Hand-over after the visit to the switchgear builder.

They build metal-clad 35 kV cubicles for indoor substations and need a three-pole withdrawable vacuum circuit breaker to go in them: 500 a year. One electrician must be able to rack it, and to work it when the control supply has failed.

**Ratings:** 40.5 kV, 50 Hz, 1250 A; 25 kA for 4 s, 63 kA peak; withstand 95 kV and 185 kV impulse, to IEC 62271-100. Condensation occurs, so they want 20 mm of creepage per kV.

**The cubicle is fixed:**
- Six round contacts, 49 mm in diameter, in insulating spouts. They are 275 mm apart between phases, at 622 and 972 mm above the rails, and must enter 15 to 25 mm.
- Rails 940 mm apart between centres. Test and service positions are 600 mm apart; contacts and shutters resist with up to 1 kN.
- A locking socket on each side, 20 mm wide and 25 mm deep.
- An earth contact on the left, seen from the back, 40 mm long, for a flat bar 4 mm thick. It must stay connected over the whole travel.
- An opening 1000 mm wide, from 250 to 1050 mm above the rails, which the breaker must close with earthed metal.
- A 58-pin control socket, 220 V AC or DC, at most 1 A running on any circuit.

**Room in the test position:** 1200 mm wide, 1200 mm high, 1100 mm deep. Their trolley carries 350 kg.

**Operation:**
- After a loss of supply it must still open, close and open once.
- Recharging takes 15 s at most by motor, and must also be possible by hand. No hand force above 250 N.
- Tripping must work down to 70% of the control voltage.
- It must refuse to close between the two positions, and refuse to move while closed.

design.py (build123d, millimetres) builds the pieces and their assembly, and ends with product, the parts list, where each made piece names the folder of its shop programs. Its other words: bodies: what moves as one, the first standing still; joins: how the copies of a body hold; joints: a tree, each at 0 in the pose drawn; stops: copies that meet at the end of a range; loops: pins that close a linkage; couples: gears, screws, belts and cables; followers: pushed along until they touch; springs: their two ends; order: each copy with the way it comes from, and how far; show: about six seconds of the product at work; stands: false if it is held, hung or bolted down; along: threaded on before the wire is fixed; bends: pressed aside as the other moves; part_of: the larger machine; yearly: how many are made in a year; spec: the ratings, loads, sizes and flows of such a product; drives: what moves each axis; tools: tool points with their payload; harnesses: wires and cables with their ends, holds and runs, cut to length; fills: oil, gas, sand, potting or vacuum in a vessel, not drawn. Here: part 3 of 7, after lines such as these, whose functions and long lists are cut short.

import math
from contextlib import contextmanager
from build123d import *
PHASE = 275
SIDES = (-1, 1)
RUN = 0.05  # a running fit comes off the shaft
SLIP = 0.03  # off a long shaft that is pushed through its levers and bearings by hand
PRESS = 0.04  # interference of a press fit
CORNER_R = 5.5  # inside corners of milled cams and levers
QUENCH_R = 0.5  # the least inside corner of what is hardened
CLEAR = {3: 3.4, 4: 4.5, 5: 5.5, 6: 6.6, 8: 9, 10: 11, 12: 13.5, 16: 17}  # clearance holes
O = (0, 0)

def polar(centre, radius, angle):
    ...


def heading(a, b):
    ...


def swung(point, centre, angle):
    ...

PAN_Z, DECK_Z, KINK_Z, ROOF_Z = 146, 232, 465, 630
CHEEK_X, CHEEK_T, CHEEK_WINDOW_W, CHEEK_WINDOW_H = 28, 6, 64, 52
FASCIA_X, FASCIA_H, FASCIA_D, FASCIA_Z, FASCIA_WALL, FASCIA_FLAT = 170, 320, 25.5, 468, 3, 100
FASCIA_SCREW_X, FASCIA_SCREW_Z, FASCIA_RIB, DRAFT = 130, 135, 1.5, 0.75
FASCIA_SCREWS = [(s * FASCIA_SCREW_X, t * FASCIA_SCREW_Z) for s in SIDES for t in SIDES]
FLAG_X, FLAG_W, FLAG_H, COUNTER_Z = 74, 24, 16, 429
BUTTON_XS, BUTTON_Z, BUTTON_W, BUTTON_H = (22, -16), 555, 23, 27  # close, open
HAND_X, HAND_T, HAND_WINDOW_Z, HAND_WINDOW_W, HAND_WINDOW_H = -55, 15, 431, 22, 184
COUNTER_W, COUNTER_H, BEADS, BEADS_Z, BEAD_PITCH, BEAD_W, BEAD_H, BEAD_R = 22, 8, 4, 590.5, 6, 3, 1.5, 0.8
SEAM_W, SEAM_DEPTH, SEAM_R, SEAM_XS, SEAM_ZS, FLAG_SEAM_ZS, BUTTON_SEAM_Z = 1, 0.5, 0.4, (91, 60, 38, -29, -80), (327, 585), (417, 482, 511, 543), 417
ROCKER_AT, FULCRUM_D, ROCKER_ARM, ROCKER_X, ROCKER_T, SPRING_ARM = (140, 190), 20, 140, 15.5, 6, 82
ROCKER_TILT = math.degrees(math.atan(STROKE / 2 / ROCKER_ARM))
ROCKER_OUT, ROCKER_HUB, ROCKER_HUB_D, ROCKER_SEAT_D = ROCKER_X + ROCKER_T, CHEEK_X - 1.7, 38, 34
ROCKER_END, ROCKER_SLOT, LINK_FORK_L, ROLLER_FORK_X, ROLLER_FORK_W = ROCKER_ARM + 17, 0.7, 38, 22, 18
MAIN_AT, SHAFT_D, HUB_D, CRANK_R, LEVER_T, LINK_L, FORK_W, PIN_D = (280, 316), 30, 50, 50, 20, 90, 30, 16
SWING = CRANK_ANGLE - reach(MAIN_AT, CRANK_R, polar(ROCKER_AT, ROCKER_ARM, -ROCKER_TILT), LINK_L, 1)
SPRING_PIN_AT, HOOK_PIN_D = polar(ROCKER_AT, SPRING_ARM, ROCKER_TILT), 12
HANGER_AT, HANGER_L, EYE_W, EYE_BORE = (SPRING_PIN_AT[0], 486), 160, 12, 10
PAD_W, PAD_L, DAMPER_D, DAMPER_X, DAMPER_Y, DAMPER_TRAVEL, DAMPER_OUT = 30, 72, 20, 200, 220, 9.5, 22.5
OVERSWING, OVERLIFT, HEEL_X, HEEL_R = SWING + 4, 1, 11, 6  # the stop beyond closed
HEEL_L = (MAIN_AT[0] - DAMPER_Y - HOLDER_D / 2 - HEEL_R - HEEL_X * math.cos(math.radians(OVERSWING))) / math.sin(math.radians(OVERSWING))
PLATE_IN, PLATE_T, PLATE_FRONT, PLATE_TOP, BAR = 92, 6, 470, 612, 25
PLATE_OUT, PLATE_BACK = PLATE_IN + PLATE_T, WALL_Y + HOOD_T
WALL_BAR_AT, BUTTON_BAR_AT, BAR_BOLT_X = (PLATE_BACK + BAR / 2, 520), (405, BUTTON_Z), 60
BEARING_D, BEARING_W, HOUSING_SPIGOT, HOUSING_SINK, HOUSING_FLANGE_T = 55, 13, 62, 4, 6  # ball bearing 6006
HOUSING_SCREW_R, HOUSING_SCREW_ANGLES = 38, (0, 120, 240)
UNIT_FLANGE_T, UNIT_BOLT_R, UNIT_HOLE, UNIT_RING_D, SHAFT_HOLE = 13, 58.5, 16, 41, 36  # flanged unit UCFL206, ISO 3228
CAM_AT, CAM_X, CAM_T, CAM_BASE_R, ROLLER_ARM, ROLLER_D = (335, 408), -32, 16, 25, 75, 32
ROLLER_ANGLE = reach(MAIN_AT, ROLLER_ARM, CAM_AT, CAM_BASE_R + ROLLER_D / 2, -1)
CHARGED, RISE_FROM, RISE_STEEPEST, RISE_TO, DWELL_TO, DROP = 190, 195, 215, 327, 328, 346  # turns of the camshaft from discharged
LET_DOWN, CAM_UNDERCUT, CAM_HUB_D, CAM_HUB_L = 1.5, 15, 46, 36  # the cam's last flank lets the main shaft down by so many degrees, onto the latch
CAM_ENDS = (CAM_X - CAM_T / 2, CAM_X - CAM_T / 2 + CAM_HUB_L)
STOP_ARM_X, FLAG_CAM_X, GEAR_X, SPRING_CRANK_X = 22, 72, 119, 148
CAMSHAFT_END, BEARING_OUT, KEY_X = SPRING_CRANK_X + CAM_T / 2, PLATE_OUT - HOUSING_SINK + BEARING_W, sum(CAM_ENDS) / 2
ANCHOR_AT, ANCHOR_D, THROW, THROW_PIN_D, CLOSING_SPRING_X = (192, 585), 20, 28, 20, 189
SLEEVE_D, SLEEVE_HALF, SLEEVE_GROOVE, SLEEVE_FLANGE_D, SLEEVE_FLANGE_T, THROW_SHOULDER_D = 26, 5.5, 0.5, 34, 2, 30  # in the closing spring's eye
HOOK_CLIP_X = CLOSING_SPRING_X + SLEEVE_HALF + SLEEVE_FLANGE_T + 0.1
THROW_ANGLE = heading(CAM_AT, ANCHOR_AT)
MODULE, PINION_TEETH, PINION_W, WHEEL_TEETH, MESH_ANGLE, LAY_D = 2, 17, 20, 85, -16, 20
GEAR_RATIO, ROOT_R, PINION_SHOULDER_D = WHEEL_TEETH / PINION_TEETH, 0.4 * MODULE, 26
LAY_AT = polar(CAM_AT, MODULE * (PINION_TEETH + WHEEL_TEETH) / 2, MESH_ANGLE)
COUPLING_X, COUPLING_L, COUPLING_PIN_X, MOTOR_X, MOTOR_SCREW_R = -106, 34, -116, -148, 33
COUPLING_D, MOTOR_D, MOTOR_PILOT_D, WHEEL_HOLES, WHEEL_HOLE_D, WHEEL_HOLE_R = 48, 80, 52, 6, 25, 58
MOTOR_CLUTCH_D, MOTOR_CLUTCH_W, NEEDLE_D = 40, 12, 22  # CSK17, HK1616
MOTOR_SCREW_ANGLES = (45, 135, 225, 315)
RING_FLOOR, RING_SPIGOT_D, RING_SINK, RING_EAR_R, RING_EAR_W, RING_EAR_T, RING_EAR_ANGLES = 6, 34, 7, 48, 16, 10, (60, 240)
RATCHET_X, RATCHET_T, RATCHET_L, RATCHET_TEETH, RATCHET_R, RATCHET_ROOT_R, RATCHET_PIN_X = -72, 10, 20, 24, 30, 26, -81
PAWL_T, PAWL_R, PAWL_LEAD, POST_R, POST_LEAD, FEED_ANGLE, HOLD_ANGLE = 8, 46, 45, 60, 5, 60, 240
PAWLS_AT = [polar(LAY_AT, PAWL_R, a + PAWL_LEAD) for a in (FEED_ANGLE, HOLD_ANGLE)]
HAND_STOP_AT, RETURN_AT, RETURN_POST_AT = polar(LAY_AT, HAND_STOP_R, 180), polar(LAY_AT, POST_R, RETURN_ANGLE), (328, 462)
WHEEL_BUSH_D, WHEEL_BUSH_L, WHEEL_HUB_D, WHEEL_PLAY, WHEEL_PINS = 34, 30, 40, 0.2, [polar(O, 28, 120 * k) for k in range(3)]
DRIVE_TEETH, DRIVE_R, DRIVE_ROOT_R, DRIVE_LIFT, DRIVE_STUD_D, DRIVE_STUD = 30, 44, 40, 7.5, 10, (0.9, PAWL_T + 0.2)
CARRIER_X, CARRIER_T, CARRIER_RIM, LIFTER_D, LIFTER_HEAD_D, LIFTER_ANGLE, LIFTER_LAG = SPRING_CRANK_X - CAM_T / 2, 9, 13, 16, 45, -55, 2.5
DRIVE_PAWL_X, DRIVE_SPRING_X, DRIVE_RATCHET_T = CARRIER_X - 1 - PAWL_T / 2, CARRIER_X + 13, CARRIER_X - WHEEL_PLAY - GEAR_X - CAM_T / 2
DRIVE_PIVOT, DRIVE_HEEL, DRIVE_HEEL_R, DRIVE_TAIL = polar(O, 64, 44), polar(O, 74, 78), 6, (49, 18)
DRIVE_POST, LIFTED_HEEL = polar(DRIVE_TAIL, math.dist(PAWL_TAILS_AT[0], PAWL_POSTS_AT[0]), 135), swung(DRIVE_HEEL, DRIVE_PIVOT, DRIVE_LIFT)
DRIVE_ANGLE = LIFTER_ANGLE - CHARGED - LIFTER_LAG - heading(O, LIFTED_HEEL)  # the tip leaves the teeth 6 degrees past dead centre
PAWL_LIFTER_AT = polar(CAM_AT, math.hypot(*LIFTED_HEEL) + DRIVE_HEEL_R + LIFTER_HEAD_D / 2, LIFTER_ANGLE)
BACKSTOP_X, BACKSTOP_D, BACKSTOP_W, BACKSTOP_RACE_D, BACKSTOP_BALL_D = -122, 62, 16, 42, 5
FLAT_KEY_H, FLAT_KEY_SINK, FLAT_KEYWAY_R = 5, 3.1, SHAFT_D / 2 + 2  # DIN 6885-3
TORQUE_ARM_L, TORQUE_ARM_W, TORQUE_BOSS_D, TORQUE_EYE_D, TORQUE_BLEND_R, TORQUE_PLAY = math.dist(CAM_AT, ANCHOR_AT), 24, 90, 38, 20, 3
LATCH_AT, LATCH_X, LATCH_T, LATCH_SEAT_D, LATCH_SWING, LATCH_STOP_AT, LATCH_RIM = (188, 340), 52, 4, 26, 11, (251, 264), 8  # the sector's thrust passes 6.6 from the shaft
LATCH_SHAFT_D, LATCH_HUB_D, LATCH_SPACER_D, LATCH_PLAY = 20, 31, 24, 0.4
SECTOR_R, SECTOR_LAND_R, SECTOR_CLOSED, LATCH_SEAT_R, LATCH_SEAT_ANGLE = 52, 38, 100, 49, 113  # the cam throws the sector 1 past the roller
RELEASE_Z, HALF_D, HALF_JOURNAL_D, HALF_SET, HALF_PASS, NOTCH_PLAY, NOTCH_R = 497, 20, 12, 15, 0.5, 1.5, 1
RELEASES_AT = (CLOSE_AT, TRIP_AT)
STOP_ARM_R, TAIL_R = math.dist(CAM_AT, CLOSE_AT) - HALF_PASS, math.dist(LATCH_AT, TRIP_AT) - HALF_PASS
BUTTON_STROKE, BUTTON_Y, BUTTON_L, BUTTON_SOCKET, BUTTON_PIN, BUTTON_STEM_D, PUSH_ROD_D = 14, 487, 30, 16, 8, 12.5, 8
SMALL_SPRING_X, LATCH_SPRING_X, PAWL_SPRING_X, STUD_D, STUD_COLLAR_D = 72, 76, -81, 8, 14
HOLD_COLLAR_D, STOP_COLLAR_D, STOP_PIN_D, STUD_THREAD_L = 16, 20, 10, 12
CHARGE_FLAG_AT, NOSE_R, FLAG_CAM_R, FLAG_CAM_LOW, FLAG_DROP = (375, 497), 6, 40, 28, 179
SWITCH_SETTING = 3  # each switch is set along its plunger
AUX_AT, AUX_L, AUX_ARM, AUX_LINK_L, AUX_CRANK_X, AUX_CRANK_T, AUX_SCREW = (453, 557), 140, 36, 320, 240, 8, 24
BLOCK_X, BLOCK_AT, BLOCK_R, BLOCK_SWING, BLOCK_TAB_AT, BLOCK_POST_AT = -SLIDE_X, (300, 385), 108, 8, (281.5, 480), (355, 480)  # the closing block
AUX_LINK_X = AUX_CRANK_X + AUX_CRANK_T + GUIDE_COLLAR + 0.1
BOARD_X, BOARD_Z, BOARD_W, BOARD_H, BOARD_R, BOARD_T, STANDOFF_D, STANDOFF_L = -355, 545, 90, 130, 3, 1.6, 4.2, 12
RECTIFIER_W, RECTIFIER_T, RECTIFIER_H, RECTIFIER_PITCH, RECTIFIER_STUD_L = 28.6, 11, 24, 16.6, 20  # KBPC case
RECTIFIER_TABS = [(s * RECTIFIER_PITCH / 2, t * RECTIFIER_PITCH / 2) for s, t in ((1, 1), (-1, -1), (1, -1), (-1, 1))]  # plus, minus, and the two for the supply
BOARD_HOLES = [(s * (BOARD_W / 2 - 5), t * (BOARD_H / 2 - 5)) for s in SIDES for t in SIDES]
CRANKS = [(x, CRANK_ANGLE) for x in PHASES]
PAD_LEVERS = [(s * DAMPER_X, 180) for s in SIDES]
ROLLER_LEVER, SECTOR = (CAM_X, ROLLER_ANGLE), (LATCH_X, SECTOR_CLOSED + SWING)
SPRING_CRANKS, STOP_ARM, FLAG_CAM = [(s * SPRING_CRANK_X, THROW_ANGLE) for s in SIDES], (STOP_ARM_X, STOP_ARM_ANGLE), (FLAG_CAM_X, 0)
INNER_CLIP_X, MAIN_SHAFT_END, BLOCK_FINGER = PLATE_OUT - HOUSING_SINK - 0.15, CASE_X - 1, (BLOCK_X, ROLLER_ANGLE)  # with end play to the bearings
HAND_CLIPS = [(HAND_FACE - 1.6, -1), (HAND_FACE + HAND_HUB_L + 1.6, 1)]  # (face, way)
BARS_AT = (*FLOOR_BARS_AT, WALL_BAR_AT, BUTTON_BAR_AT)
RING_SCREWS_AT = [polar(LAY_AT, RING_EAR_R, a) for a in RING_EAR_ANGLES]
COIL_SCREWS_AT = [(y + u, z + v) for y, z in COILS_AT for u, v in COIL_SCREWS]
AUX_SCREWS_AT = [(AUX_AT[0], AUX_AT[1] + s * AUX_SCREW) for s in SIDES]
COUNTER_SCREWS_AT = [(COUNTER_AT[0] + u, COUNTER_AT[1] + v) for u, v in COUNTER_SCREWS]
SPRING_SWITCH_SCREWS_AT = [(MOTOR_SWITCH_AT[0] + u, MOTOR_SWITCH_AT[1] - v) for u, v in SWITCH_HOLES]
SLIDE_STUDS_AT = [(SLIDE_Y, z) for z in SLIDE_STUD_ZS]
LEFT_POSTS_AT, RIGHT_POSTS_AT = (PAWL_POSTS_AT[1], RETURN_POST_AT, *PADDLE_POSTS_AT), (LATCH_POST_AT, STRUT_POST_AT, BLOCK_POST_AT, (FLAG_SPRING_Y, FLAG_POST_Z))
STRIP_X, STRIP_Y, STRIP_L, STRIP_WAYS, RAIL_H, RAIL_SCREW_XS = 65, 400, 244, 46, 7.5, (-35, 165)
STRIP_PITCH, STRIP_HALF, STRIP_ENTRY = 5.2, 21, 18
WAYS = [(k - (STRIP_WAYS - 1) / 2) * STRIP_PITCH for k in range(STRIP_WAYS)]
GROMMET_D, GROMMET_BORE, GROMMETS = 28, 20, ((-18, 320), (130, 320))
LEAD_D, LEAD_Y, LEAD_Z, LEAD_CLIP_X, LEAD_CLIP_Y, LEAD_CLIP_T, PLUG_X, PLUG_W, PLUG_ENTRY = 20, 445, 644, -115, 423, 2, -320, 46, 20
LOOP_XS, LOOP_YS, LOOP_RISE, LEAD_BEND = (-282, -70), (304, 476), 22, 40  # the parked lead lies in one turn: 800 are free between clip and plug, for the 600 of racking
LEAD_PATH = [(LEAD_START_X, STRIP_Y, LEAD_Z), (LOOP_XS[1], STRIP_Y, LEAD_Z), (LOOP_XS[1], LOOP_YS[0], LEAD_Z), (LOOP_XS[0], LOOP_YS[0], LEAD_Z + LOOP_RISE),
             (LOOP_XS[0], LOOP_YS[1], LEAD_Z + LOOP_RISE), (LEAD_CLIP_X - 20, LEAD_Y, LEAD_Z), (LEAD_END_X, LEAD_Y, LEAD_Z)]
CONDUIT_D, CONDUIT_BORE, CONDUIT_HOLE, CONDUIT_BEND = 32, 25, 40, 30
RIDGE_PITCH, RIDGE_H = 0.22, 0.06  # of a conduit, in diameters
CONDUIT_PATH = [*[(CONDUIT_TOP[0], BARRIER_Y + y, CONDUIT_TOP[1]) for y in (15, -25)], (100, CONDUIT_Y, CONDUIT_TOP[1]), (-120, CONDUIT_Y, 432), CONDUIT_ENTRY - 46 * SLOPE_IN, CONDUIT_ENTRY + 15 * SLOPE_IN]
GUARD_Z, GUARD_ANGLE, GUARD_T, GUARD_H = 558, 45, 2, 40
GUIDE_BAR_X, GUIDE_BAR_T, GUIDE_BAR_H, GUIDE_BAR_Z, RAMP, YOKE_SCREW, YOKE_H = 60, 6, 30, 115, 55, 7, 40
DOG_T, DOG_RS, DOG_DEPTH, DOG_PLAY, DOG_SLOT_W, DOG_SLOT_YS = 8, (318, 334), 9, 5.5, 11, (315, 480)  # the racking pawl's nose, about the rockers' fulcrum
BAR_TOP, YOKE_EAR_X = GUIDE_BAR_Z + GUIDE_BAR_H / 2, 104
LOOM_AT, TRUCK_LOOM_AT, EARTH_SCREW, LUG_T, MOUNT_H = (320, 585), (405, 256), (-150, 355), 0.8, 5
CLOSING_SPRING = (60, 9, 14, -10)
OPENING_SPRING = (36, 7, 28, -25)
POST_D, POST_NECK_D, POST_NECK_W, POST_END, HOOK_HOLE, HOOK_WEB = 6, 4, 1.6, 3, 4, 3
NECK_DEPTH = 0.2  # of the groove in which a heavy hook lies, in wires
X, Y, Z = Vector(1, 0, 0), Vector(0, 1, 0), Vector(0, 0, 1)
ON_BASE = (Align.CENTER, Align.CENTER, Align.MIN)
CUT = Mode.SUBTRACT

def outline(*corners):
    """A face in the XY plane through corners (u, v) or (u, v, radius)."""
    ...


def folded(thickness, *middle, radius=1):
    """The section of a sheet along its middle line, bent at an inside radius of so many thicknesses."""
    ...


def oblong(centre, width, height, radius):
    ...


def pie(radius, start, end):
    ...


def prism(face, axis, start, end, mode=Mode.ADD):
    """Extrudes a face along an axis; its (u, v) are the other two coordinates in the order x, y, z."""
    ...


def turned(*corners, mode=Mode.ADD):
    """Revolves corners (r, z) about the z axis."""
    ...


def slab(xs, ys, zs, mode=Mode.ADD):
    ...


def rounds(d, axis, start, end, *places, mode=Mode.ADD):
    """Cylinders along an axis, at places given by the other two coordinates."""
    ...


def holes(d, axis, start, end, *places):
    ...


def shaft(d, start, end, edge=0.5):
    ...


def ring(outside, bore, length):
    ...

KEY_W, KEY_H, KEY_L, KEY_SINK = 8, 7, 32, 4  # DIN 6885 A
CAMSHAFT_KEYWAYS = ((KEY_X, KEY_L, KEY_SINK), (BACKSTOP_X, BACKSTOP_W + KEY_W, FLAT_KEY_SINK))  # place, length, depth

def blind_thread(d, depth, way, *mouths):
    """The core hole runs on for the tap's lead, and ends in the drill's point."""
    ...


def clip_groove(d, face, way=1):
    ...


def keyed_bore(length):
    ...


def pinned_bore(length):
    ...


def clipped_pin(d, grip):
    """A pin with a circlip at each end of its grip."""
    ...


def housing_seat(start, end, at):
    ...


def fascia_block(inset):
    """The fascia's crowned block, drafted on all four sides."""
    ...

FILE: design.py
def drafted(face, start, end, mode=Mode.ADD):
    """Extrudes a face of (x, z) along y, widening by the mould's draft."""
    way = math.copysign(1, end - start) * Y
    section = Plane.XZ.offset(-start) * face
    extrude(section if section.normal_at().dot(way) > 0 else -section, amount=abs(end - start), taper=-DRAFT, mode=mode)


def make_fascia():
    """Its back is y = 0, about its middle."""
    inner, face, half = FASCIA_D - FASCIA_WALL, (FASCIA_D / 2 + 2, FASCIA_D + 1), SEAM_W / 2
    seams_across = [*[((-FASCIA_X, FASCIA_X), z) for z in SEAM_ZS], *[(SEAM_XS[:2], z) for z in FLAG_SEAM_ZS], (SEAM_XS[2:4], BUTTON_SEAM_Z)]
    buttons = [(x, BUTTON_Z - FASCIA_Z) for x in BUTTON_XS]
    windows = [*[oblong(p, BUTTON_W + 1, BUTTON_H + 1, 2) for p in buttons], *[oblong((FLAG_X, z - FASCIA_Z), FLAG_W, FLAG_H, 1.5) for z in (AUX_AT[1], CHARGE_FLAG_AT[1])],
               oblong((FLAG_X, COUNTER_Z - FASCIA_Z), COUNTER_W, COUNTER_H, 2), oblong((HAND_X, HAND_WINDOW_Z - FASCIA_Z), HAND_WINDOW_W, HAND_WINDOW_H, HAND_WINDOW_W / 2 - 0.1)]
    flank = [(inner + 1, BEAD_W), (FASCIA_D, BEAD_W / 2 + 1), (FASCIA_D, BEAD_W / 2 + 0.2, BEAD_R), (FASCIA_D + BEAD_H, BEAD_W / 2, BEAD_R)]
    block, core = fascia_block(0), fascia_block(FASCIA_WALL)
    with BuildPart() as ribs:  # ribs, bosses and collars
        for s in SIDES:
            drafted(oblong((s * FASCIA_FLAT, 0), FASCIA_RIB, FASCIA_H, 0.5), inner - 3 * FASCIA_WALL, FASCIA_D)
        for p in FASCIA_SCREWS:
            drafted(Pos(*p) * Face(Wire.make_circle(4)), 0, FASCIA_D)
        for s in SIDES:
            drafted(oblong((0, s * FASCIA_SCREW_Z), 2 * FASCIA_X, FASCIA_RIB, 0.5), inner - 3 * FASCIA_WALL, FASCIA_D)
            fillet(edges(Select.NEW), FASCIA_WALL / 3)
        for p in buttons:
            drafted(oblong(p, BUTTON_W + 5, BUTTON_H + 5, 4), 6, FASCIA_D)
    with BuildPart() as hollow:
        add(core)
        add(ribs.part, mode=CUT)
        fillet(edges(Select.NEW), FASCIA_WALL / 4)
    with BuildPart() as seams:
        for x in SEAM_XS:
            slab((x - half, x + half), face, [z - FASCIA_Z for z in SEAM_ZS])
        for xs, z in seams_across:
            slab(xs, face, (z - FASCIA_Z - half, z - FASCIA_Z + half))
        add(Pos(0, -SEAM_DEPTH, 0) * block, mode=CUT)
        fillet(edges(Select.NEW).filter_by(lambda edge: edge.length > 2 * SEAM_W), SEAM_R)
    with BuildPart() as fascia:
        add(block)
        add(seams.part, mode=CUT)
        add(hollow.part, mode=CUT)
        for p in FASCIA_SCREWS:
            drafted(Pos(*p) * Face(Wire.make_circle(1.5)), 17.5, 0, CUT)
        for window in windows:
            drafted(window, FASCIA_D, 0, CUT)
        for k in range(BEADS):
            z = BEADS_Z + k * BEAD_PITCH - FASCIA_Z
            prism(outline(*[(y, z + s * aside, *r) for s in SIDES for y, aside, *r in flank[::-s]]), "x", -FASCIA_FLAT, FASCIA_FLAT)
    return fascia.part


# ---- Terminal strip, plug and conduits
def make_din_rail():
    """Top-hat rail TH 35 x 7.5, IEC 60715."""
    with BuildPart() as rail:
        prism(folded(1, (-17.5, RAIL_H - 0.5), (-13, RAIL_H - 0.5), (-13, 0.5), (13, 0.5), (13, RAIL_H - 0.5), (17.5, RAIL_H - 0.5)), "x", -STRIP_L / 2, STRIP_L / 2)
        holes(CLEAR[5], "z", 0, 1, *[(x - STRIP_X, 0) for x in RAIL_SCREW_XS])
    return rail.part


def make_terminal_strip():
    """Its feet clip under the rims of the TH 35 rail; z = 0 under the rail."""
    half = [(17.5, RAIL_H), (17.5, RAIL_H - 1), (16.9, RAIL_H - 1), (18.2, 3.5), (STRIP_HALF, 3.5), (STRIP_HALF, 25), (14, 32)]
    with BuildPart() as strip:
        prism(outline(*half, *[(-y, z) for y, z in half[::-1]]), "x", -STRIP_L / 2, STRIP_L / 2)
        holes(3.6, "z", 26, 32, *[(x, s * 8) for x in WAYS for s in SIDES])
        for s in SIDES:
            holes(3.4, "y", s * 12, s * STRIP_HALF, *[(x, STRIP_ENTRY) for x in WAYS])
    return strip.part


def corrugated(d, bore, length):
    """A straight run of corrugated conduit along z."""
    count = round(length / (RIDGE_PITCH * d))
    pitch, root = length / count, (0.5 - RIDGE_H) * d
    crests = [(r, (k + t) * pitch) for k in range(count) for r, t in ((d / 2, 0.3), (root, 0.3), (root, 0.7), (d / 2, 0.7))]
    with BuildPart() as run:
        turned((bore / 2, 0), (d / 2, 0), *crests, (d / 2, length), (bore / 2, length))
    return run.part


def make_tie_mount():
    with BuildPart() as mount:
        prism(oblong(O, 20, 20, 2), "z", 0, 1.5)
        slab((-5, 5), (-5, 5), (0, MOUNT_H))
        slab((-6, 6), (-2.5, 2.5), (1.5, MOUNT_H - 1.5), CUT)
        slab((-2.5, 2.5), (-6, 6), (1.5, MOUNT_H - 1.5), CUT)
    return mount.part


def laid_conduit(d, bore, bend, corners):
    path, pitch, root = FilletPolyline(*corners, radius=bend), RIDGE_PITCH * d, (0.5 - RIDGE_H) * d
    bends = path.edges().filter_by(GeomType.CIRCLE)
    runs = [Plane(e @ 0, z_dir=e % 0) * corrugated(d, bore, e.length) for e in path.edges().filter_by(GeomType.LINE)]
    ridge = Pos(0, 0, -pitch / 5) * ring(d, 2 * root - 1, 0.4 * pitch)
    with BuildPart() as conduit:
        for arc in bends:
            with BuildSketch(Plane(arc @ 0, z_dir=arc % 0)):
                Circle(root)
                Circle(bore / 2 + 0.5, mode=CUT)
            revolve(axis=Axis(arc.arc_center, (arc @ 0 - arc.arc_center).cross(arc % 0)), revolution_arc=math.degrees(arc.length / bend))
            count = math.floor(arc.length / pitch)
            with Locations(*[Plane(arc @ (k / count), z_dir=arc % (k / count)) for k in range(1, count)]):
                add(ridge)
        add(runs)
    return conduit.part


def make_lead_conduit():
    return laid_conduit(LEAD_D, LEAD_D - 5, LEAD_BEND, LEAD_PATH)


def make_rear_conduit():
    return laid_conduit(CONDUIT_D, CONDUIT_BORE, CONDUIT_BEND, CONDUIT_PATH)


def make_grommet(hole, bore, sheet):
    lip = hole / 2 + 2
    with BuildPart() as grommet:
        turned((bore / 2, -2, 0.4), (lip, -2, 0.8), (lip, 0, 0.8), (hole / 2, 0), (hole / 2, sheet), (lip, sheet, 0.8), (lip, sheet + 2, 0.8), (bore / 2, sheet + 2, 0.4))
    return grommet.part


def make_lead_clip():
    """z = 0 on the roof, under the conduit."""
    with BuildPart() as clip:
        rounds(LEAD_D + 2 * LEAD_CLIP_T, "x", -7.5, 7.5, (0, LEAD_Z - ROOF_Z))
        slab((-7.5, 7.5), (LEAD_CLIP_Y - LEAD_Y - 8, -2), (0, LEAD_CLIP_T))
        slab((-7.5, 7.5), (-6, -2), (0, 6))
        holes(LEAD_D, "x", -8, 8, (0, LEAD_Z - ROOF_Z))
        holes(CLEAR[6], "z", 0, LEAD_CLIP_T, (0, LEAD_CLIP_Y - LEAD_Y))
    return clip.part


def make_control_plug():
    """The 58-pole plug that goes into the cubicle's socket; it is parked on the roof."""
    with BuildPart() as plug:
        prism(outline((-PLUG_W / 2, 0, 2), (PLUG_W / 2, 0, 2), (PLUG_W / 2, 34, 3), (-PLUG_W / 2, 34, 9)), "y", -54, 54)
        prism(oblong((0, 14), 96, 20, 3), "x", -PLUG_W / 2, 12 - PLUG_W / 2, CUT)
        holes(LEAD_D, "x", PLUG_W / 2 - PLUG_ENTRY, PLUG_W / 2, (0, LEAD_Z - ROOF_Z))
    return plug.part


def make_conduit_guard():
    """x runs up along the conduit and z stands off the wall. Its flanges stand between the poles, and fall away with round corners toward the middle one."""
    half, bend, top, end, foot = GUARD_T / 2, 2 * GUARD_T, 33, 96, 10
    bolts = [swung((s * BAR_BOLT_X, WALL_BAR_AT[1] - GUARD_Z), O, -GUARD_ANGLE) for s in SIDES]
    with BuildPart() as guard:
        prism(outline((-155, top - bend), (-103, -23, 8), (-65, -23, 8), (0, -88, 8), (end - bend, -88), (end - bend, -22), (55, top - bend, 20)), "z", 0, GUARD_T)  # behind the pole
        prism(folded(GUARD_T, (top - bend - 0.5, half), (top - half, half), (top - half, foot)), "x", -150, -85)
        prism(outline((-204, foot, 4), (-85, foot), (-115, GUARD_H, 20), (-204, GUARD_H, 8)), "y", top - GUARD_T, top)
        prism(folded(GUARD_T, (end - 10, half), (end - half, half), (end - half, foot)), "y", -88, -22)
        prism(outline((-88, foot), (-22, foot), (-42, GUARD_H, 20), (-88, GUARD_H, 8)), "x", end - GUARD_T, end)
        holes(CLEAR[10], "z", 0, GUARD_T, *bolts)
    return guard.part


def make_rectifier():
    with BuildPart() as rectifier:
        prism(oblong(O, RECTIFIER_W, RECTIFIER_W, 3), "z", 0, RECTIFIER_T)
        holes(CLEAR[5], "z", 0, RECTIFIER_T)
        with Locations(*RECTIFIER_TABS):
            Box(6.3, 0.8, RECTIFIER_H, align=ON_BASE)  # tabs to IEC 61210
    return rectifier.part


def make_control_board():
    """Blocking diodes, varistors, anti-pump relay and terminals for the motor and the coils."""
    with BuildPart() as board:
        prism(oblong(O, BOARD_W, BOARD_H, BOARD_R), "z", 0, BOARD_T)
        holes(3.2, "z", 0, BOARD_T, *BOARD_HOLES)
    return board.part


# ---- Pole drive. From here on, a piece that turns has its axis along z and its arm along x.
def lever_arm(hub_r, length, eye_r, thickness):
    lean = 90 - math.degrees(math.asin((hub_r - eye_r) / length))
    eye, half = (length, 0), thickness / 2
    a, b, c, d = polar(O, hub_r, lean), polar(O, hub_r, -lean), polar(eye, eye_r, -lean), polar(eye, eye_r, lean)
    edges = [Edge.make_three_point_arc(a, (-hub_r, 0), b), Edge.make_line(b, c), Edge.make_three_point_arc(c, (length + eye_r, 0), d), Edge.make_line(d, a)]
    prism(Face(Wire(edges)), "z", -half, half)


def cutter_radii(radius):
    """Rounds the inside corners of an outline that is milled along z."""
    fillet(edges().filter_by(Axis.Z).filter_by(lambda edge: edge.is_interior), radius)


def cross_holes(d, *levers):
    """Holes for the spring pins of levers given as (place along the shaft, angle)."""
    with Locations(*[Plane((0, 0, z), z_dir=(*polar(O, 1, angle + 90), 0)) for z, angle in levers]):
        Cylinder(d / 2, HUB_D, mode=CUT)


def hook_neck(d, z, wire, depth=None):
    groove = 0.55 * wire
    with Locations((0, 0, z)):
        Torus(d / 2 - (depth or NECK_DEPTH * wire) + groove, groove, mode=CUT)


def make_rocker_plate():
    """The hole that holds the foot of the pole's rod is longer than its pin by no more than the rise of its arc."""
    with BuildPart() as plate:
        prism(outline(*[c for s in SIDES for c in ((s * ROCKER_END, s * 16, 15), (0, s * 28, 80), (-s * ROCKER_END, s * 16, 15))]), "z", -ROCKER_T / 2, ROCKER_T / 2)
        holes(ROCKER_SEAT_D, "z", -ROCKER_T, ROCKER_T)
        holes(HOOK_PIN_D, "z", -ROCKER_T, ROCKER_T, (SPRING_ARM, 0))
        holes(80, "z", -ROCKER_T, ROCKER_T, (SPRING_ARM, 57))  # room for the opening spring's coils
        holes(PIN_D, "z", -ROCKER_T, ROCKER_T, (ROCKER_ARM, 0))
        with BuildSketch():
            with Locations((-ROCKER_ARM - ROCKER_SLOT / 2, 0)):
                SlotCenterToCenter(ROCKER_SLOT, PIN_D)
        extrude(amount=ROCKER_T, both=True, mode=CUT)
    return plate.part


def make_rocker_hub():
    with BuildPart() as hub:
        shaft(ROCKER_SEAT_D - RUN, -ROCKER_HUB, ROCKER_HUB)
        rounds(ROCKER_HUB_D, "z", -ROCKER_X, ROCKER_X)
        holes(FULCRUM_D + 3, "z", -ROCKER_HUB, ROCKER_HUB)
    return hub.part


def make_fulcrum_pin():
    return clipped_pin(FULCRUM_D, 2 * (CHEEK_X + CHEEK_T))


def make_hook_pin():
    plain = clipped_pin(HOOK_PIN_D, 2 * ROCKER_OUT)
    with BuildPart() as pin:
        add(plain)
        hook_neck(HOOK_PIN_D, 0, OPENING_SPRING[1])
    return pin.part


def make_long_fulcrum_pin():
    """The middle rocker's; its end carries the racking pawl."""
    with BuildPart() as pin:
        shaft(FULCRUM_D - RUN, -CHEEK_X - CHEEK_T - 3.5, GUIDE_BAR_X + DOG_T / 2 + 3.6)
        for s in SIDES:
            clip_groove(FULCRUM_D, s * (CHEEK_X + CHEEK_T), s)
            clip_groove(FULCRUM_D, GUIDE_BAR_X + s * (DOG_T / 2 + 0.1), s)
    return pin.part


def make_long_hook_pin():
    """The middle rocker's; its end swings the racking pawl."""
    with BuildPart() as pin:
        shaft(HOOK_PIN_D - RUN, -ROCKER_OUT - 3.5, GUIDE_BAR_X + DOG_T / 2 + 3)
        for s in SIDES:
            clip_groove(HOOK_PIN_D, s * ROCKER_OUT, s)
        hook_neck(HOOK_PIN_D, 0, OPENING_SPRING[1])
    return pin.part


def on_dog(radius, z):
    """Where a face of the racking pawl's nose stands at a height, with the breaker closed."""
    return ROCKER_AT[0] + math.sqrt(radius**2 - (z - ROCKER_AT[1]) ** 2), z


def make_racking_pawl():
    """It swings with the middle rocker. Closed, its nose stands in the locking bar's notch (test) or behind the yoke (service), and holds the truck against crank and fault current.

    Both faces of the nose are arcs about the fulcrum, so that no thrust can lift it. Its play lets it in wherever the interlock slide allows closing.
    """
    def at(radius, z):
        return polar(O, radius, heading(ROCKER_AT, on_dog(radius, z)) + ROCKER_TILT)

    (inner, outer), tip = DOG_RS, BAR_TOP - DOG_DEPTH
    with BuildPart() as pawl:
        with BuildSketch():
            with BuildLine():
                Polyline(at(outer, BAR_TOP + 20), (SPRING_ARM, 14), (0, 18))
                ThreePointArc((0, 18), (-18, 0), (0, -18))
                Line((0, -18), at(inner, BAR_TOP + 4))
                ThreePointArc(*[at(inner, z) for z in (BAR_TOP + 4, BAR_TOP, tip)])
                Line(at(inner, tip), at(outer, tip))
                ThreePointArc(*[at(outer, z) for z in (tip, BAR_TOP, BAR_TOP + 20)])
            make_face()
            fillet(vertices().sort_by(Axis.X)[-4:], 1)
        extrude(amount=DOG_T / 2, both=True)
        holes(FULCRUM_D, "z", -DOG_T, DOG_T)
        holes(HOOK_PIN_D + 0.2, "z", -DOG_T, DOG_T, (SPRING_ARM, 0))
    return pawl.part


def make_rocker_pin():
    return clipped_pin(PIN_D, 2 * ROCKER_OUT)


def make_fork_pin():
    return clipped_pin(PIN_D, FORK_W)


def make_long_fork_pin():
    """Its thin end drives the link of the auxiliary switch."""
    pin, face = make_fork_pin(), AUX_LINK_X - 0.1 - PHASE
    with BuildPart() as long_pin:
        add(pin)
        shaft(STUD_D - RUN, face - 3, 0)
        clip_groove(STUD_D, face, -1)
    return long_pin.part


def make_drive_link():
    with BuildPart() as link:
        lever_arm(15, LINK_L, 15, FORK_W)
        slab((LINK_L - LINK_FORK_L, LINK_L + 20), (-20, 20), (-LEVER_T / 2 - 0.2, LEVER_T / 2 + 0.2), CUT)
        holes(PIN_D, "z", -FORK_W, FORK_W, O, (LINK_L, 0))
    return link.part


def make_main_shaft():
    with BuildPart() as main:
        shaft(SHAFT_D - SLIP, -MAIN_SHAFT_END, MAIN_SHAFT_END, 2)
        cross_holes(8, *CRANKS, *PAD_LEVERS, ROLLER_LEVER, SECTOR, BLOCK_FINGER)
        for s in SIDES:
            clip_groove(SHAFT_D, s * INNER_CLIP_X, -s)
    return main.part


def make_pole_crank():
    with BuildPart() as crank:
        lever_arm(HUB_D / 2, CRANK_R, 16, LEVER_T)
        pinned_bore(LEVER_T)
        holes(PIN_D, "z", -LEVER_T, LEVER_T, (CRANK_R, 0))
    return crank.part


def make_pad_lever():
    """Its pad falls on the damper in opening; its heel meets the damper's holder if the shaft swings too far in closing."""
    with BuildPart() as lever:
        with BuildSketch():
            with Locations((HEEL_X, HEEL_L / 2)):
                SlotCenterToCenter(HEEL_L, 2 * HEEL_R, rotation=90)
        extrude(amount=LEVER_T / 2, both=True)
        rounds(HUB_D, "z", -LEVER_T / 2, LEVER_T / 2)
        prism(oblong((PAD_L / 2, 0), PAD_L, PAD_W, 3), "z", -LEVER_T / 2, LEVER_T / 2)
        pinned_bore(LEVER_T)
    return lever.part


def make_roller_lever():
    with BuildPart() as lever:
        lever_arm(HUB_D / 2, ROLLER_ARM, 14, FORK_W)
        prism(oblong((ROLLER_FORK_X + ROLLER_ARM, 0), 2 * ROLLER_ARM, ROLLER_FORK_W, ROLLER_FORK_W / 2), "y", -HUB_D, HUB_D, CUT)
        pinned_bore(FORK_W)
        holes(PIN_D, "z", -FORK_W, FORK_W, (ROLLER_ARM, 0))
    return lever.part


def make_cam_roller():
    return ring(ROLLER_D, NEEDLE_D - PRESS, CAM_T)


def make_latch_sector():
    with BuildPart() as sector:
        rounds(HUB_D, "z", -CAM_T / 2, CAM_T / 2)
        prism(pie(SECTOR_R, -38, 0), "z", -CAM_T / 2, CAM_T / 2)
        prism(pie(SECTOR_LAND_R, -38, 25), "z", -CAM_T / 2, CAM_T / 2)
        cutter_radii(CORNER_R)
        pinned_bore(CAM_T)
    return sector.part


def make_bearing_housing():
    floor, seat = BEARING_W - HOUSING_SINK, (BEARING_D - PRESS / 2) / 2
    with BuildPart() as housing:
        turned((seat, -HOUSING_SINK), (HOUSING_SPIGOT / 2 - RUN, -HOUSING_SINK), (HOUSING_SPIGOT / 2 - RUN, 0), (45, 0), (45, HOUSING_FLANGE_T), (32, HOUSING_FLANGE_T),
               (32, floor + 3, 1), (24, floor + 3), (24, floor), (seat, floor))
        holes(CLEAR[6], "z", 0, HOUSING_FLANGE_T, *[polar(O, HOUSING_SCREW_R, a) for a in HOUSING_SCREW_ANGLES])
    return housing.part


def make_flange_unit_housing():
    """It shifts 2 on its bolts and its bearing tilts 2 degrees, so it lines up on the main shaft; the bolts are tightened last."""
    with BuildPart() as ear:
        lever_arm(40, UNIT_BOLT_R, 15.5, UNIT_FLANGE_T)
    with BuildPart() as housing:
        with Locations((0, 0, UNIT_FLANGE_T / 2)):
            with PolarLocations(0, 2):
                add(ear.part)
        rounds(76, "z", 0, 31)
        holes(UNIT_RING_D + 0.2, "z", 0, 31)
        holes(UNIT_HOLE, "z", 0, UNIT_FLANGE_T, *[(s * UNIT_BOLT_R, 0) for s in SIDES])
    return housing.part


def make_flange_unit_insert():
    return Pos(0, 0, 2.1) * ring(UNIT_RING_D, SHAFT_D, 38.1)


def make_eye_bolt():
    with BuildPart() as bolt:
        shaft(10, 0, HANGER_L, 1)
        rounds(18, "x", -EYE_W / 2, EYE_W / 2)
        holes(EYE_BORE, "x", -EYE_W / 2, EYE_W / 2)
    return bolt.part


def make_damper_body():
    with BuildPart() as body:
        rounds(DAMPER_D - 3, "z", -79, 0)
        rounds(DAMPER_D, "z", -71, -3)
        holes(6.5, "z", -27, 0)
    return body.part


def make_damper_rod():
    with BuildPart() as rod:
        rounds(6.3, "z", -12.6, DAMPER_OUT - 7)
        shaft(15, DAMPER_OUT - 7, DAMPER_OUT, 2)
    return rod.part


# ---- Mechanism module
def module_plate(side):
    """What the two plates share, in the product's frame."""
    a, b = sorted((side * PLATE_IN, side * PLATE_OUT))
    prism(outline((PLATE_BACK, DECK_Z, 3), (PLATE_FRONT, DECK_Z, 3), (PLATE_FRONT, PLATE_TOP, 10), (PLATE_BACK, PLATE_TOP, 10)), "x", a, b)
    housing_seat(a, b, MAIN_AT)
    housing_seat(a, b, CAM_AT)
    holes(CLEAR[10], "x", a, b, *BARS_AT)
    holes(ANCHOR_D, "x", a, b, ANCHOR_AT)
    holes(LATCH_SHAFT_D, "x", a, b, LATCH_AT)
    holes(PIN_D, "x", a, b, LATCH_STOP_AT)
    holes(HALF_JOURNAL_D + 2, "x", a, b, *RELEASES_AT)
    holes(GROMMET_D, "x", a, b, LOOM_AT, TRUCK_LOOM_AT)
    return a, b


def make_left_module_plate():
    with BuildPart() as plate:
        a, b = module_plate(-1)
        holes(RING_SPIGOT_D, "x", a, b, LAY_AT)
        holes(6, "x", a, b, *RING_SCREWS_AT)
        holes(CLEAR[6], "x", a, b, PAWLS_AT[1], HAND_STOP_AT)
        holes(CLEAR[3], "x", a, b, *COIL_SCREWS_AT)
        holes(STUD_D, "x", a, b, *SLIDE_STUDS_AT)
        holes(POST_D, "x", a, b, *LEFT_POSTS_AT)
    return plate.part


def make_right_module_plate():
    with BuildPart() as plate:
        a, b = module_plate(1)
        holes(12, "x", a, b, AUX_AT)
        holes(LAY_D + 3, "x", a, b, LAY_AT)
        holes(CLEAR[5], "x", a, b, *AUX_SCREWS_AT)
        holes(CLEAR[4], "x", a, b, *COUNTER_SCREWS_AT)
        with BuildSketch(Plane.YZ.offset(a)):
            with Locations(*SPRING_SWITCH_SCREWS_AT):
                SlotCenterToCenter(SWITCH_SETTING, CLEAR[3], rotation=90)
        extrude(amount=PLATE_T, mode=CUT)
        holes(STUD_D, "x", a, b, CHARGE_FLAG_AT, BLOCK_AT, PAWL_LIFTER_AT)
        holes(POST_D, "x", a, b, *RIGHT_POSTS_AT)
    return plate.part


def tie_bar(d, places):
    with BuildPart() as bar:
        Box(BAR, BAR, 2 * PLATE_IN)
        for s in SIDES:
            blind_thread(10, 21, -s * Z, (0, 0, s * PLATE_IN))
        holes(d, "x", -BAR, BAR, *[(0, z) for z in places])
    return bar.part


def make_mounting_bar():
    return tie_bar(10, (-BAR_BOLT_X, BAR_BOLT_X))


def make_button_bar():
    return tie_bar(PUSH_ROD_D, BUTTON_XS)

def make_camshaft():
    with BuildPart() as camshaft:
        shaft(SHAFT_D - SLIP, -CAMSHAFT_END, CAMSHAFT_END)
        rounds(SHAFT_D, "z", -BEARING_OUT, BEARING_OUT)  # h6; all goes on over the thinner ends
        cross_holes(8, *SPRING_CRANKS, STOP_ARM, FLAG_CAM)
        for s, face in zip(SIDES, CAM_ENDS):
            clip_groove(SHAFT_D, s * INNER_CLIP_X, -s)
            clip_groove(SHAFT_D, face, s)
            clip_groove(SHAFT_D, BACKSTOP_X + s * BACKSTOP_W / 2, s)
        for x, length, sink in CAMSHAFT_KEYWAYS:
            with BuildSketch(Plane((SHAFT_D / 2 - sink, 0, x), x_dir=Z, z_dir=X)):
                SlotOverall(length, KEY_W)
            extrude(amount=KEY_H, mode=CUT)
    return camshaft.part


def cam_swing(turn):
    """How far the cam has swung the main shaft: a short harmonic start and a long run-out, so that the contacts close at under 1 m/s on average."""
    start, run_out, past = RISE_STEEPEST - RISE_FROM, RISE_TO - RISE_STEEPEST, min(max(turn, RISE_FROM), RISE_TO) - RISE_STEEPEST
    span, back = start if past < 0 else run_out, min(max(turn - DWELL_TO, 0) / (DROP - DWELL_TO), 1)
    return LET_DOWN * math.sin(math.pi / 2 * back) ** 2 - SWING * (start + span * math.sin(math.pi / 2 * past / span)) / (start + run_out)


def roller_on_cam(turn):
    """The roller's centre as the cam sees it."""
    at = polar(MAIN_AT, ROLLER_ARM, ROLLER_ANGLE + cam_swing(turn))
    return polar(O, math.dist(CAM_AT, at), heading(CAM_AT, at) - turn)


def cam_point(turn):
    return polar(roller_on_cam(turn), ROLLER_D / 2, heading(roller_on_cam(turn - 0.01), roller_on_cam(turn + 0.01)) - 90)


def make_closing_cam():
    root = polar(O, CAM_BASE_R, heading(O, cam_point(DROP)) + CAM_UNDERCUT)
    with BuildPart() as cam:
        with BuildSketch():
            with BuildLine():
                ThreePointArc(root, cam_point(RISE_FROM / 2), cam_point(RISE_FROM))
                Spline(*[cam_point(turn) for turn in range(RISE_FROM, RISE_TO + 1, 2)])
                ThreePointArc(cam_point(RISE_TO), cam_point((RISE_TO + DWELL_TO) / 2), cam_point(DWELL_TO))
                Spline(*[cam_point(turn) for turn in range(DWELL_TO, DROP + 1)])
                Line(cam_point(DROP), root)
            make_face()
        extrude(amount=CAM_T / 2, both=True)
        cutter_radii(CORNER_R)
        rounds(CAM_HUB_D, "z", 0, CAM_HUB_L - CAM_T / 2)
        keyed_bore(2 * CAM_HUB_L)
    return cam.part


def make_stop_arm():
    """The corner on its x axis rests on the closing half-shaft when the springs are charged."""
    with BuildPart() as arm:
        rounds(HUB_D, "z", -CAM_T / 2, CAM_T / 2)
        prism(outline((0, -22), polar(O, STOP_ARM_R, -8), (STOP_ARM_R, 0), (STOP_ARM_R - 12, 0, 10), (0, 20)), "z", -CAM_T / 2, CAM_T / 2)
        cutter_radii(CORNER_R)
        pinned_bore(CAM_T)
    return arm.part


def make_flag_cam():
    corner, land, ramp = 360 - FLAG_DROP, 150, 60
    with BuildPart() as cam:
        with BuildSketch():
            with BuildLine():
                CenterArc(O, FLAG_CAM_R, corner, 360 + ramp - corner)
                ThreePointArc(polar(O, FLAG_CAM_R, ramp), polar(O, (FLAG_CAM_R + FLAG_CAM_LOW) / 2, (ramp + land) / 2), polar(O, FLAG_CAM_LOW, land))
                CenterArc(O, FLAG_CAM_LOW, land, corner - land)
                Line(polar(O, FLAG_CAM_LOW, corner), polar(O, FLAG_CAM_R, corner))
            make_face()
        extrude(amount=CAM_T / 2, both=True)
        cutter_radii(CORNER_R)
        pinned_bore(CAM_T)
    return cam.part


def make_spring_crank():
    shoulder, clip, r = CLOSING_SPRING_X - SLEEVE_HALF - 0.1 - SPRING_CRANK_X, HOOK_CLIP_X - SPRING_CRANK_X, (THROW_PIN_D - RUN) / 2
    with BuildPart() as pin:
        turned(O, (THROW_SHOULDER_D / 2, 0), (THROW_SHOULDER_D / 2, shoulder), (r, shoulder), (r, clip + 2.7), (r - 0.3, clip + 3), (0, clip + 3))
        clip_groove(THROW_PIN_D, clip)
    with BuildPart() as crank:
        lever_arm(HUB_D / 2, THROW, THROW_SHOULDER_D / 2 + 1, CAM_T)
        with Locations((THROW, 0)):
            add(pin.part)
        pinned_bore(CAM_T + 2)
    return crank.part


def make_driving_crank():
    """The right spring crank: its arm carries the pawl by which the charging wheel drives the camshaft."""
    plain = make_spring_crank()
    with BuildPart() as crank:
        add(plain)
        with BuildSketch(Plane.XY.offset(-CAM_T / 2).rotated((0, 0, DRIVE_ANGLE - THROW_ANGLE))):
            add(outline(O, DRIVE_PIVOT, DRIVE_POST, polar(O, THROW, THROW_ANGLE - DRIVE_ANGLE)))
            offset(amount=CARRIER_RIM)
            add(Rot(0, 0, THROW_ANGLE - DRIVE_ANGLE) * Pos(0, 0, CAM_T / 2) * Face(plain.faces().sort_by(Axis.Z)[0].outer_wire()))
            for s in (1, -1):
                offset(amount=s * 2 * CORNER_R)
        extrude(amount=CARRIER_T)
        pinned_bore(CAM_T)
        for d, place in ((DRIVE_STUD_D, DRIVE_PIVOT), (POST_D, DRIVE_POST)):
            holes(d, "z", -CAM_T, CAM_T, swung(place, O, DRIVE_ANGLE - THROW_ANGLE))
    return crank.part


def make_spring_sleeve():
    """It lies still in the closing spring's eye while the crank pin turns in it; z = 0 under the wire."""
    with BuildPart() as sleeve:
        rounds(SLEEVE_D, "z", -SLEEVE_HALF, SLEEVE_HALF)
        rounds(SLEEVE_FLANGE_D, "z", SLEEVE_HALF, SLEEVE_HALF + SLEEVE_FLANGE_T)
        holes(THROW_PIN_D, "z", -SLEEVE_D, SLEEVE_D)
        hook_neck(SLEEVE_D, 0, CLOSING_SPRING[1], SLEEVE_GROOVE)
    return sleeve.part


def make_anchor_rod():
    with BuildPart() as rod:
        shaft(ANCHOR_D - RUN, -HOOK_CLIP_X - 4, HOOK_CLIP_X + 4, 1)
        for s in SIDES:
            clip_groove(ANCHOR_D, s * PLATE_OUT, s)
            clip_groove(ANCHOR_D, s * HOOK_CLIP_X, s)
            hook_neck(ANCHOR_D, s * CLOSING_SPRING_X, CLOSING_SPRING[1])
    return rod.part


def make_torque_arm():
    """It holds the backstop's outer ring. Its weight lays its eye forward on the anchor rod; the eye's play lets the stop arm spring back from the closing half-shaft."""
    half, eye = BACKSTOP_W / 2, (TORQUE_ARM_L, 0)
    with BuildPart() as arm:
        rounds(TORQUE_BOSS_D, "z", -half, half)
        slab((0, TORQUE_ARM_L), (-TORQUE_ARM_W / 2, TORQUE_ARM_W / 2), (-half, half))
        rounds(TORQUE_EYE_D, "z", -half, half, eye)
        cutter_radii(TORQUE_BLEND_R)
        holes(BACKSTOP_D - PRESS / 2, "z", -half, half)
        holes(ANCHOR_D + TORQUE_PLAY, "z", -half, half, eye)
    return arm.part


def make_backstop_inner_ring():
    half = BACKSTOP_W / 2
    with BuildPart() as inner:
        rounds(BACKSTOP_RACE_D, "z", -half, half)
        Torus(BACKSTOP_RACE_D / 2, BACKSTOP_BALL_D / 2)  # the row of balls, without the sprags
        holes(SHAFT_D, "z", -half, half)
        slab((0, FLAT_KEYWAY_R), (-KEY_W / 2, KEY_W / 2), (-half, half), CUT)
    return inner.part


def make_backstop_outer_ring():
    half = BACKSTOP_W / 2
    with BuildPart() as outer:
        rounds(BACKSTOP_D, "z", -half, half)
        holes(BACKSTOP_RACE_D + 2 * RUN, "z", -half, half)
        Torus(BACKSTOP_RACE_D / 2, BACKSTOP_BALL_D / 2 + RUN, mode=CUT)
    return outer.part


def gear_face(teeth):
    """Involute teeth of 20 degrees with 0.1 of backlash; one is centred on the x axis."""
    pitch = MODULE * teeth / 2
    base, root, tip = pitch * math.cos(math.radians(20)), pitch - 1.25 * MODULE, pitch + MODULE

    def involute(r):
        a = math.acos(min(base / r, 1))
        return math.degrees(math.tan(a) - a)

    def point(r, k, side):
        return polar(O, r, 360 * k / teeth + side * (90 / teeth - math.degrees(0.025 / pitch) + involute(pitch) - involute(r)))

    low, edges = max(base, root), []
    for k in range(teeth):
        for s in SIDES:
            edges.append(Edge.make_three_point_arc(point(low, k, s), point(pitch, k, s), point(tip, k, s)))
            if low > root:
                edges.append(Edge.make_line(point(root, k, s), point(low, k, s)))
        edges += [Edge.make_line(point(tip, k, -1), point(tip, k, 1)), Edge.make_line(point(root, k, 1), point(root, k + 1, -1))]
    return Face(Wire(edges))


def make_charging_wheel():
    """It runs free on the camshaft, with the drive ratchet pinned to it."""
    with BuildPart() as wheel:
        prism(gear_face(WHEEL_TEETH), "z", -CAM_T / 2, CAM_T / 2)  # without the hob's root radius
        rounds(WHEEL_HUB_D, "z", BEARING_OUT + WHEEL_PLAY - GEAR_X, 0)
        holes(WHEEL_BUSH_D, "z", -CAM_T, CAM_T)
        holes(8, "z", -CAM_T, CAM_T, *WHEEL_PINS)
        holes(WHEEL_HOLE_D, "z", -CAM_T, CAM_T, *[polar(O, WHEEL_HOLE_R, 360 * k / WHEEL_HOLES) for k in range(WHEEL_HOLES)])
    return wheel.part


def ratchet_face(teeth, tip, root, first=0):
    return outline(*[c for k in range(teeth) for c in (polar(O, tip, first + 360 * k / teeth), (*polar(O, root, first + 360 * k / teeth), QUENCH_R))])


def make_drive_ratchet():
    with BuildPart() as wheel:
        prism(ratchet_face(DRIVE_TEETH, DRIVE_R, DRIVE_ROOT_R, DRIVE_ANGLE - MESH_ANGLE), "z", 0, DRIVE_RATCHET_T)
        holes(WHEEL_BUSH_D, "z", 0, DRIVE_RATCHET_T)
        holes(8, "z", 0, DRIVE_RATCHET_T, *WHEEL_PINS)
    return wheel.part


def make_drive_pawl():
    """Past dead centre the springs pull it off its tooth and run its heel under the lifter: motor and hand lever then turn the wheel idle."""
    half = PAWL_T / 2
    with BuildPart() as heel:
        lever_arm(9, math.dist(DRIVE_PIVOT, DRIVE_HEEL), DRIVE_HEEL_R, PAWL_T)
    with BuildPart() as pawl:
        prism(outline((DRIVE_ROOT_R + 0.15, 0.05, 0.5), (DRIVE_R + 2, 0.05), (56, 13, 10), (53, 45), (39, 44), (44, 10, 8)), "z", -half, half)
        add(Pos(*DRIVE_PIVOT) * Rot(0, 0, heading(DRIVE_PIVOT, DRIVE_HEEL)) * heel.part)
        cutter_radii(3)
        holes(DRIVE_STUD_D, "z", -half, half, DRIVE_PIVOT)
        holes(POST_D, "z", -half, half, DRIVE_TAIL)
    return pawl.part


def make_pawl_lifter():
    """A screw from inside the right plate clamps its foot, z = 0; its head reaches over the rim of the charging wheel."""
    middle = DRIVE_PAWL_X - PLATE_OUT
    with BuildPart() as lifter:
        rounds(LIFTER_D, "z", 0, middle)
        rounds(LIFTER_HEAD_D, "z", middle - PAWL_T / 2, middle + PAWL_T / 2)
        blind_thread(8, STUD_THREAD_L, Z, O)
    return lifter.part


def make_pinion_shaft():
    thrust, back, shoulder = PLATE_OUT + 1.7, GEAR_X - PINION_W / 2, PINION_SHOULDER_D / 2
    with BuildPart() as pinion:
        prism(gear_face(PINION_TEETH), "z", back, back + PINION_W)
        fillet(edges().filter_by(Axis.Z).sort_by_distance((0, 0, GEAR_X))[:2 * PINION_TEETH], ROOT_R)
        shaft(LAY_D - RUN, COUPLING_PIN_X - 10, GEAR_X)
        turned((0, thrust), (shoulder, thrust), (shoulder, back, 1), (shoulder + 1, back), (shoulder + 1, GEAR_X), (0, GEAR_X))
        cross_holes(5, (RATCHET_PIN_X, 90 - MESH_ANGLE), (COUPLING_PIN_X, 90 - MESH_ANGLE))
        for face, way in HAND_CLIPS:
            clip_groove(LAY_D, face, way)
    return pinion.part


def make_motor_coupling():
    with BuildPart() as coupling:
        shaft(COUPLING_D, 0, COUPLING_L)
        turned((16, 0), (25, 0), (25, 17), (16, 17, 1), mode=CUT)
        holes(LAY_D, "z", 0, COUPLING_L)
        holes(MOTOR_CLUTCH_D - PRESS / 2, "z", COUPLING_L - MOTOR_CLUTCH_W, COUPLING_L)
        cross_holes(5, (COUPLING_X - COUPLING_PIN_X, 90))
    return coupling.part


def make_motor_ring():
    """It centres the motor on the pinion shaft's left bush, which it carries. Its spigot sits in the plate, and its ears are screwed on from outside."""
    length, screws = -MOTOR_X - PLATE_OUT, [polar(O, MOTOR_SCREW_R, a) for a in MOTOR_SCREW_ANGLES]
    with BuildPart() as spacer:
        with BuildSketch(Plane.XY.offset(length)):
            Circle(MOTOR_D / 2 + 1)
            SlotCenterToCenter(2 * RING_EAR_R, RING_EAR_W, rotation=RING_EAR_ANGLES[0])
        extrude(amount=-RING_EAR_T)
        cutter_radii(CORNER_R)
        rounds(MOTOR_D, "z", 0, length)
        rounds(RING_SPIGOT_D - RUN, "z", length, length + PLATE_T - 0.5)
        holes(MOTOR_PILOT_D, "z", 0, length - RING_FLOOR)
        holes(LAY_D + 3, "z", 0, length + PLATE_T)
        holes(CLEAR[6], "z", 0, length, *screws, *[polar(O, RING_EAR_R, a) for a in RING_EAR_ANGLES])
        holes(11, "z", length - RING_SINK, length, *screws)
        holes(12, "x", -40, 40, (0, COUPLING_PIN_X - MOTOR_X))  # the coupling is pinned through it
    return spacer.part


def make_motor_case():
    with BuildPart() as case:
        turned((0, -3), (25.95, -3), (25.95, 0), (40, 0), (40, 72, 2), (36, 72), (36, 195, 6), (14, 195), (14, 202, 2), (0, 202))
        holes(17.2, "z", -3, 20)
        holes(6, "z", 0, 14, *[polar(O, MOTOR_SCREW_R, a) for a in MOTOR_SCREW_ANGLES])
    return case.part


def make_motor_shaft():
    with BuildPart() as output:
        shaft(17, -20, 20)
    return output.part


def make_ratchet_wheel():
    pin, back = RATCHET_PIN_X - RATCHET_X, RATCHET_T / 2 - RATCHET_L
    with BuildPart() as wheel:
        prism(ratchet_face(RATCHET_TEETH, RATCHET_R, RATCHET_ROOT_R), "z", -RATCHET_T / 2, RATCHET_T / 2)
        turned((0, back), (16, back), (16, -RATCHET_T / 2, 1), (18, -RATCHET_T / 2), (18, 0), O)
        holes(LAY_D, "z", -20, 20)
        cross_holes(5, (pin, 90))
    return wheel.part


def make_pawl():
    """Drawn about the ratchet's centre, with its tip in the gap on the x axis; the tail carries the spring's post."""
    pivot, half = polar(O, PAWL_R, PAWL_LEAD), PAWL_T / 2
    with BuildPart() as tail:
        lever_arm(8, POST_R - PAWL_R, 6.5, PAWL_T)
    with BuildPart() as pawl:
        prism(outline((RATCHET_ROOT_R + 0.1, 0.15, 0.5), (RATCHET_R + 0.5, 0.15), (38, 12, 10), (39, 31), (28, 30), (30, 9, 4)), "z", -half, half)
        add(Pos(*pivot) * Rot(0, 0, PAWL_LEAD) * tail.part)
        cutter_radii(3)
        holes(STUD_D, "z", -half, half, pivot)
        holes(POST_D, "z", -half, half, polar(O, POST_R, PAWL_LEAD))
    return pawl.part
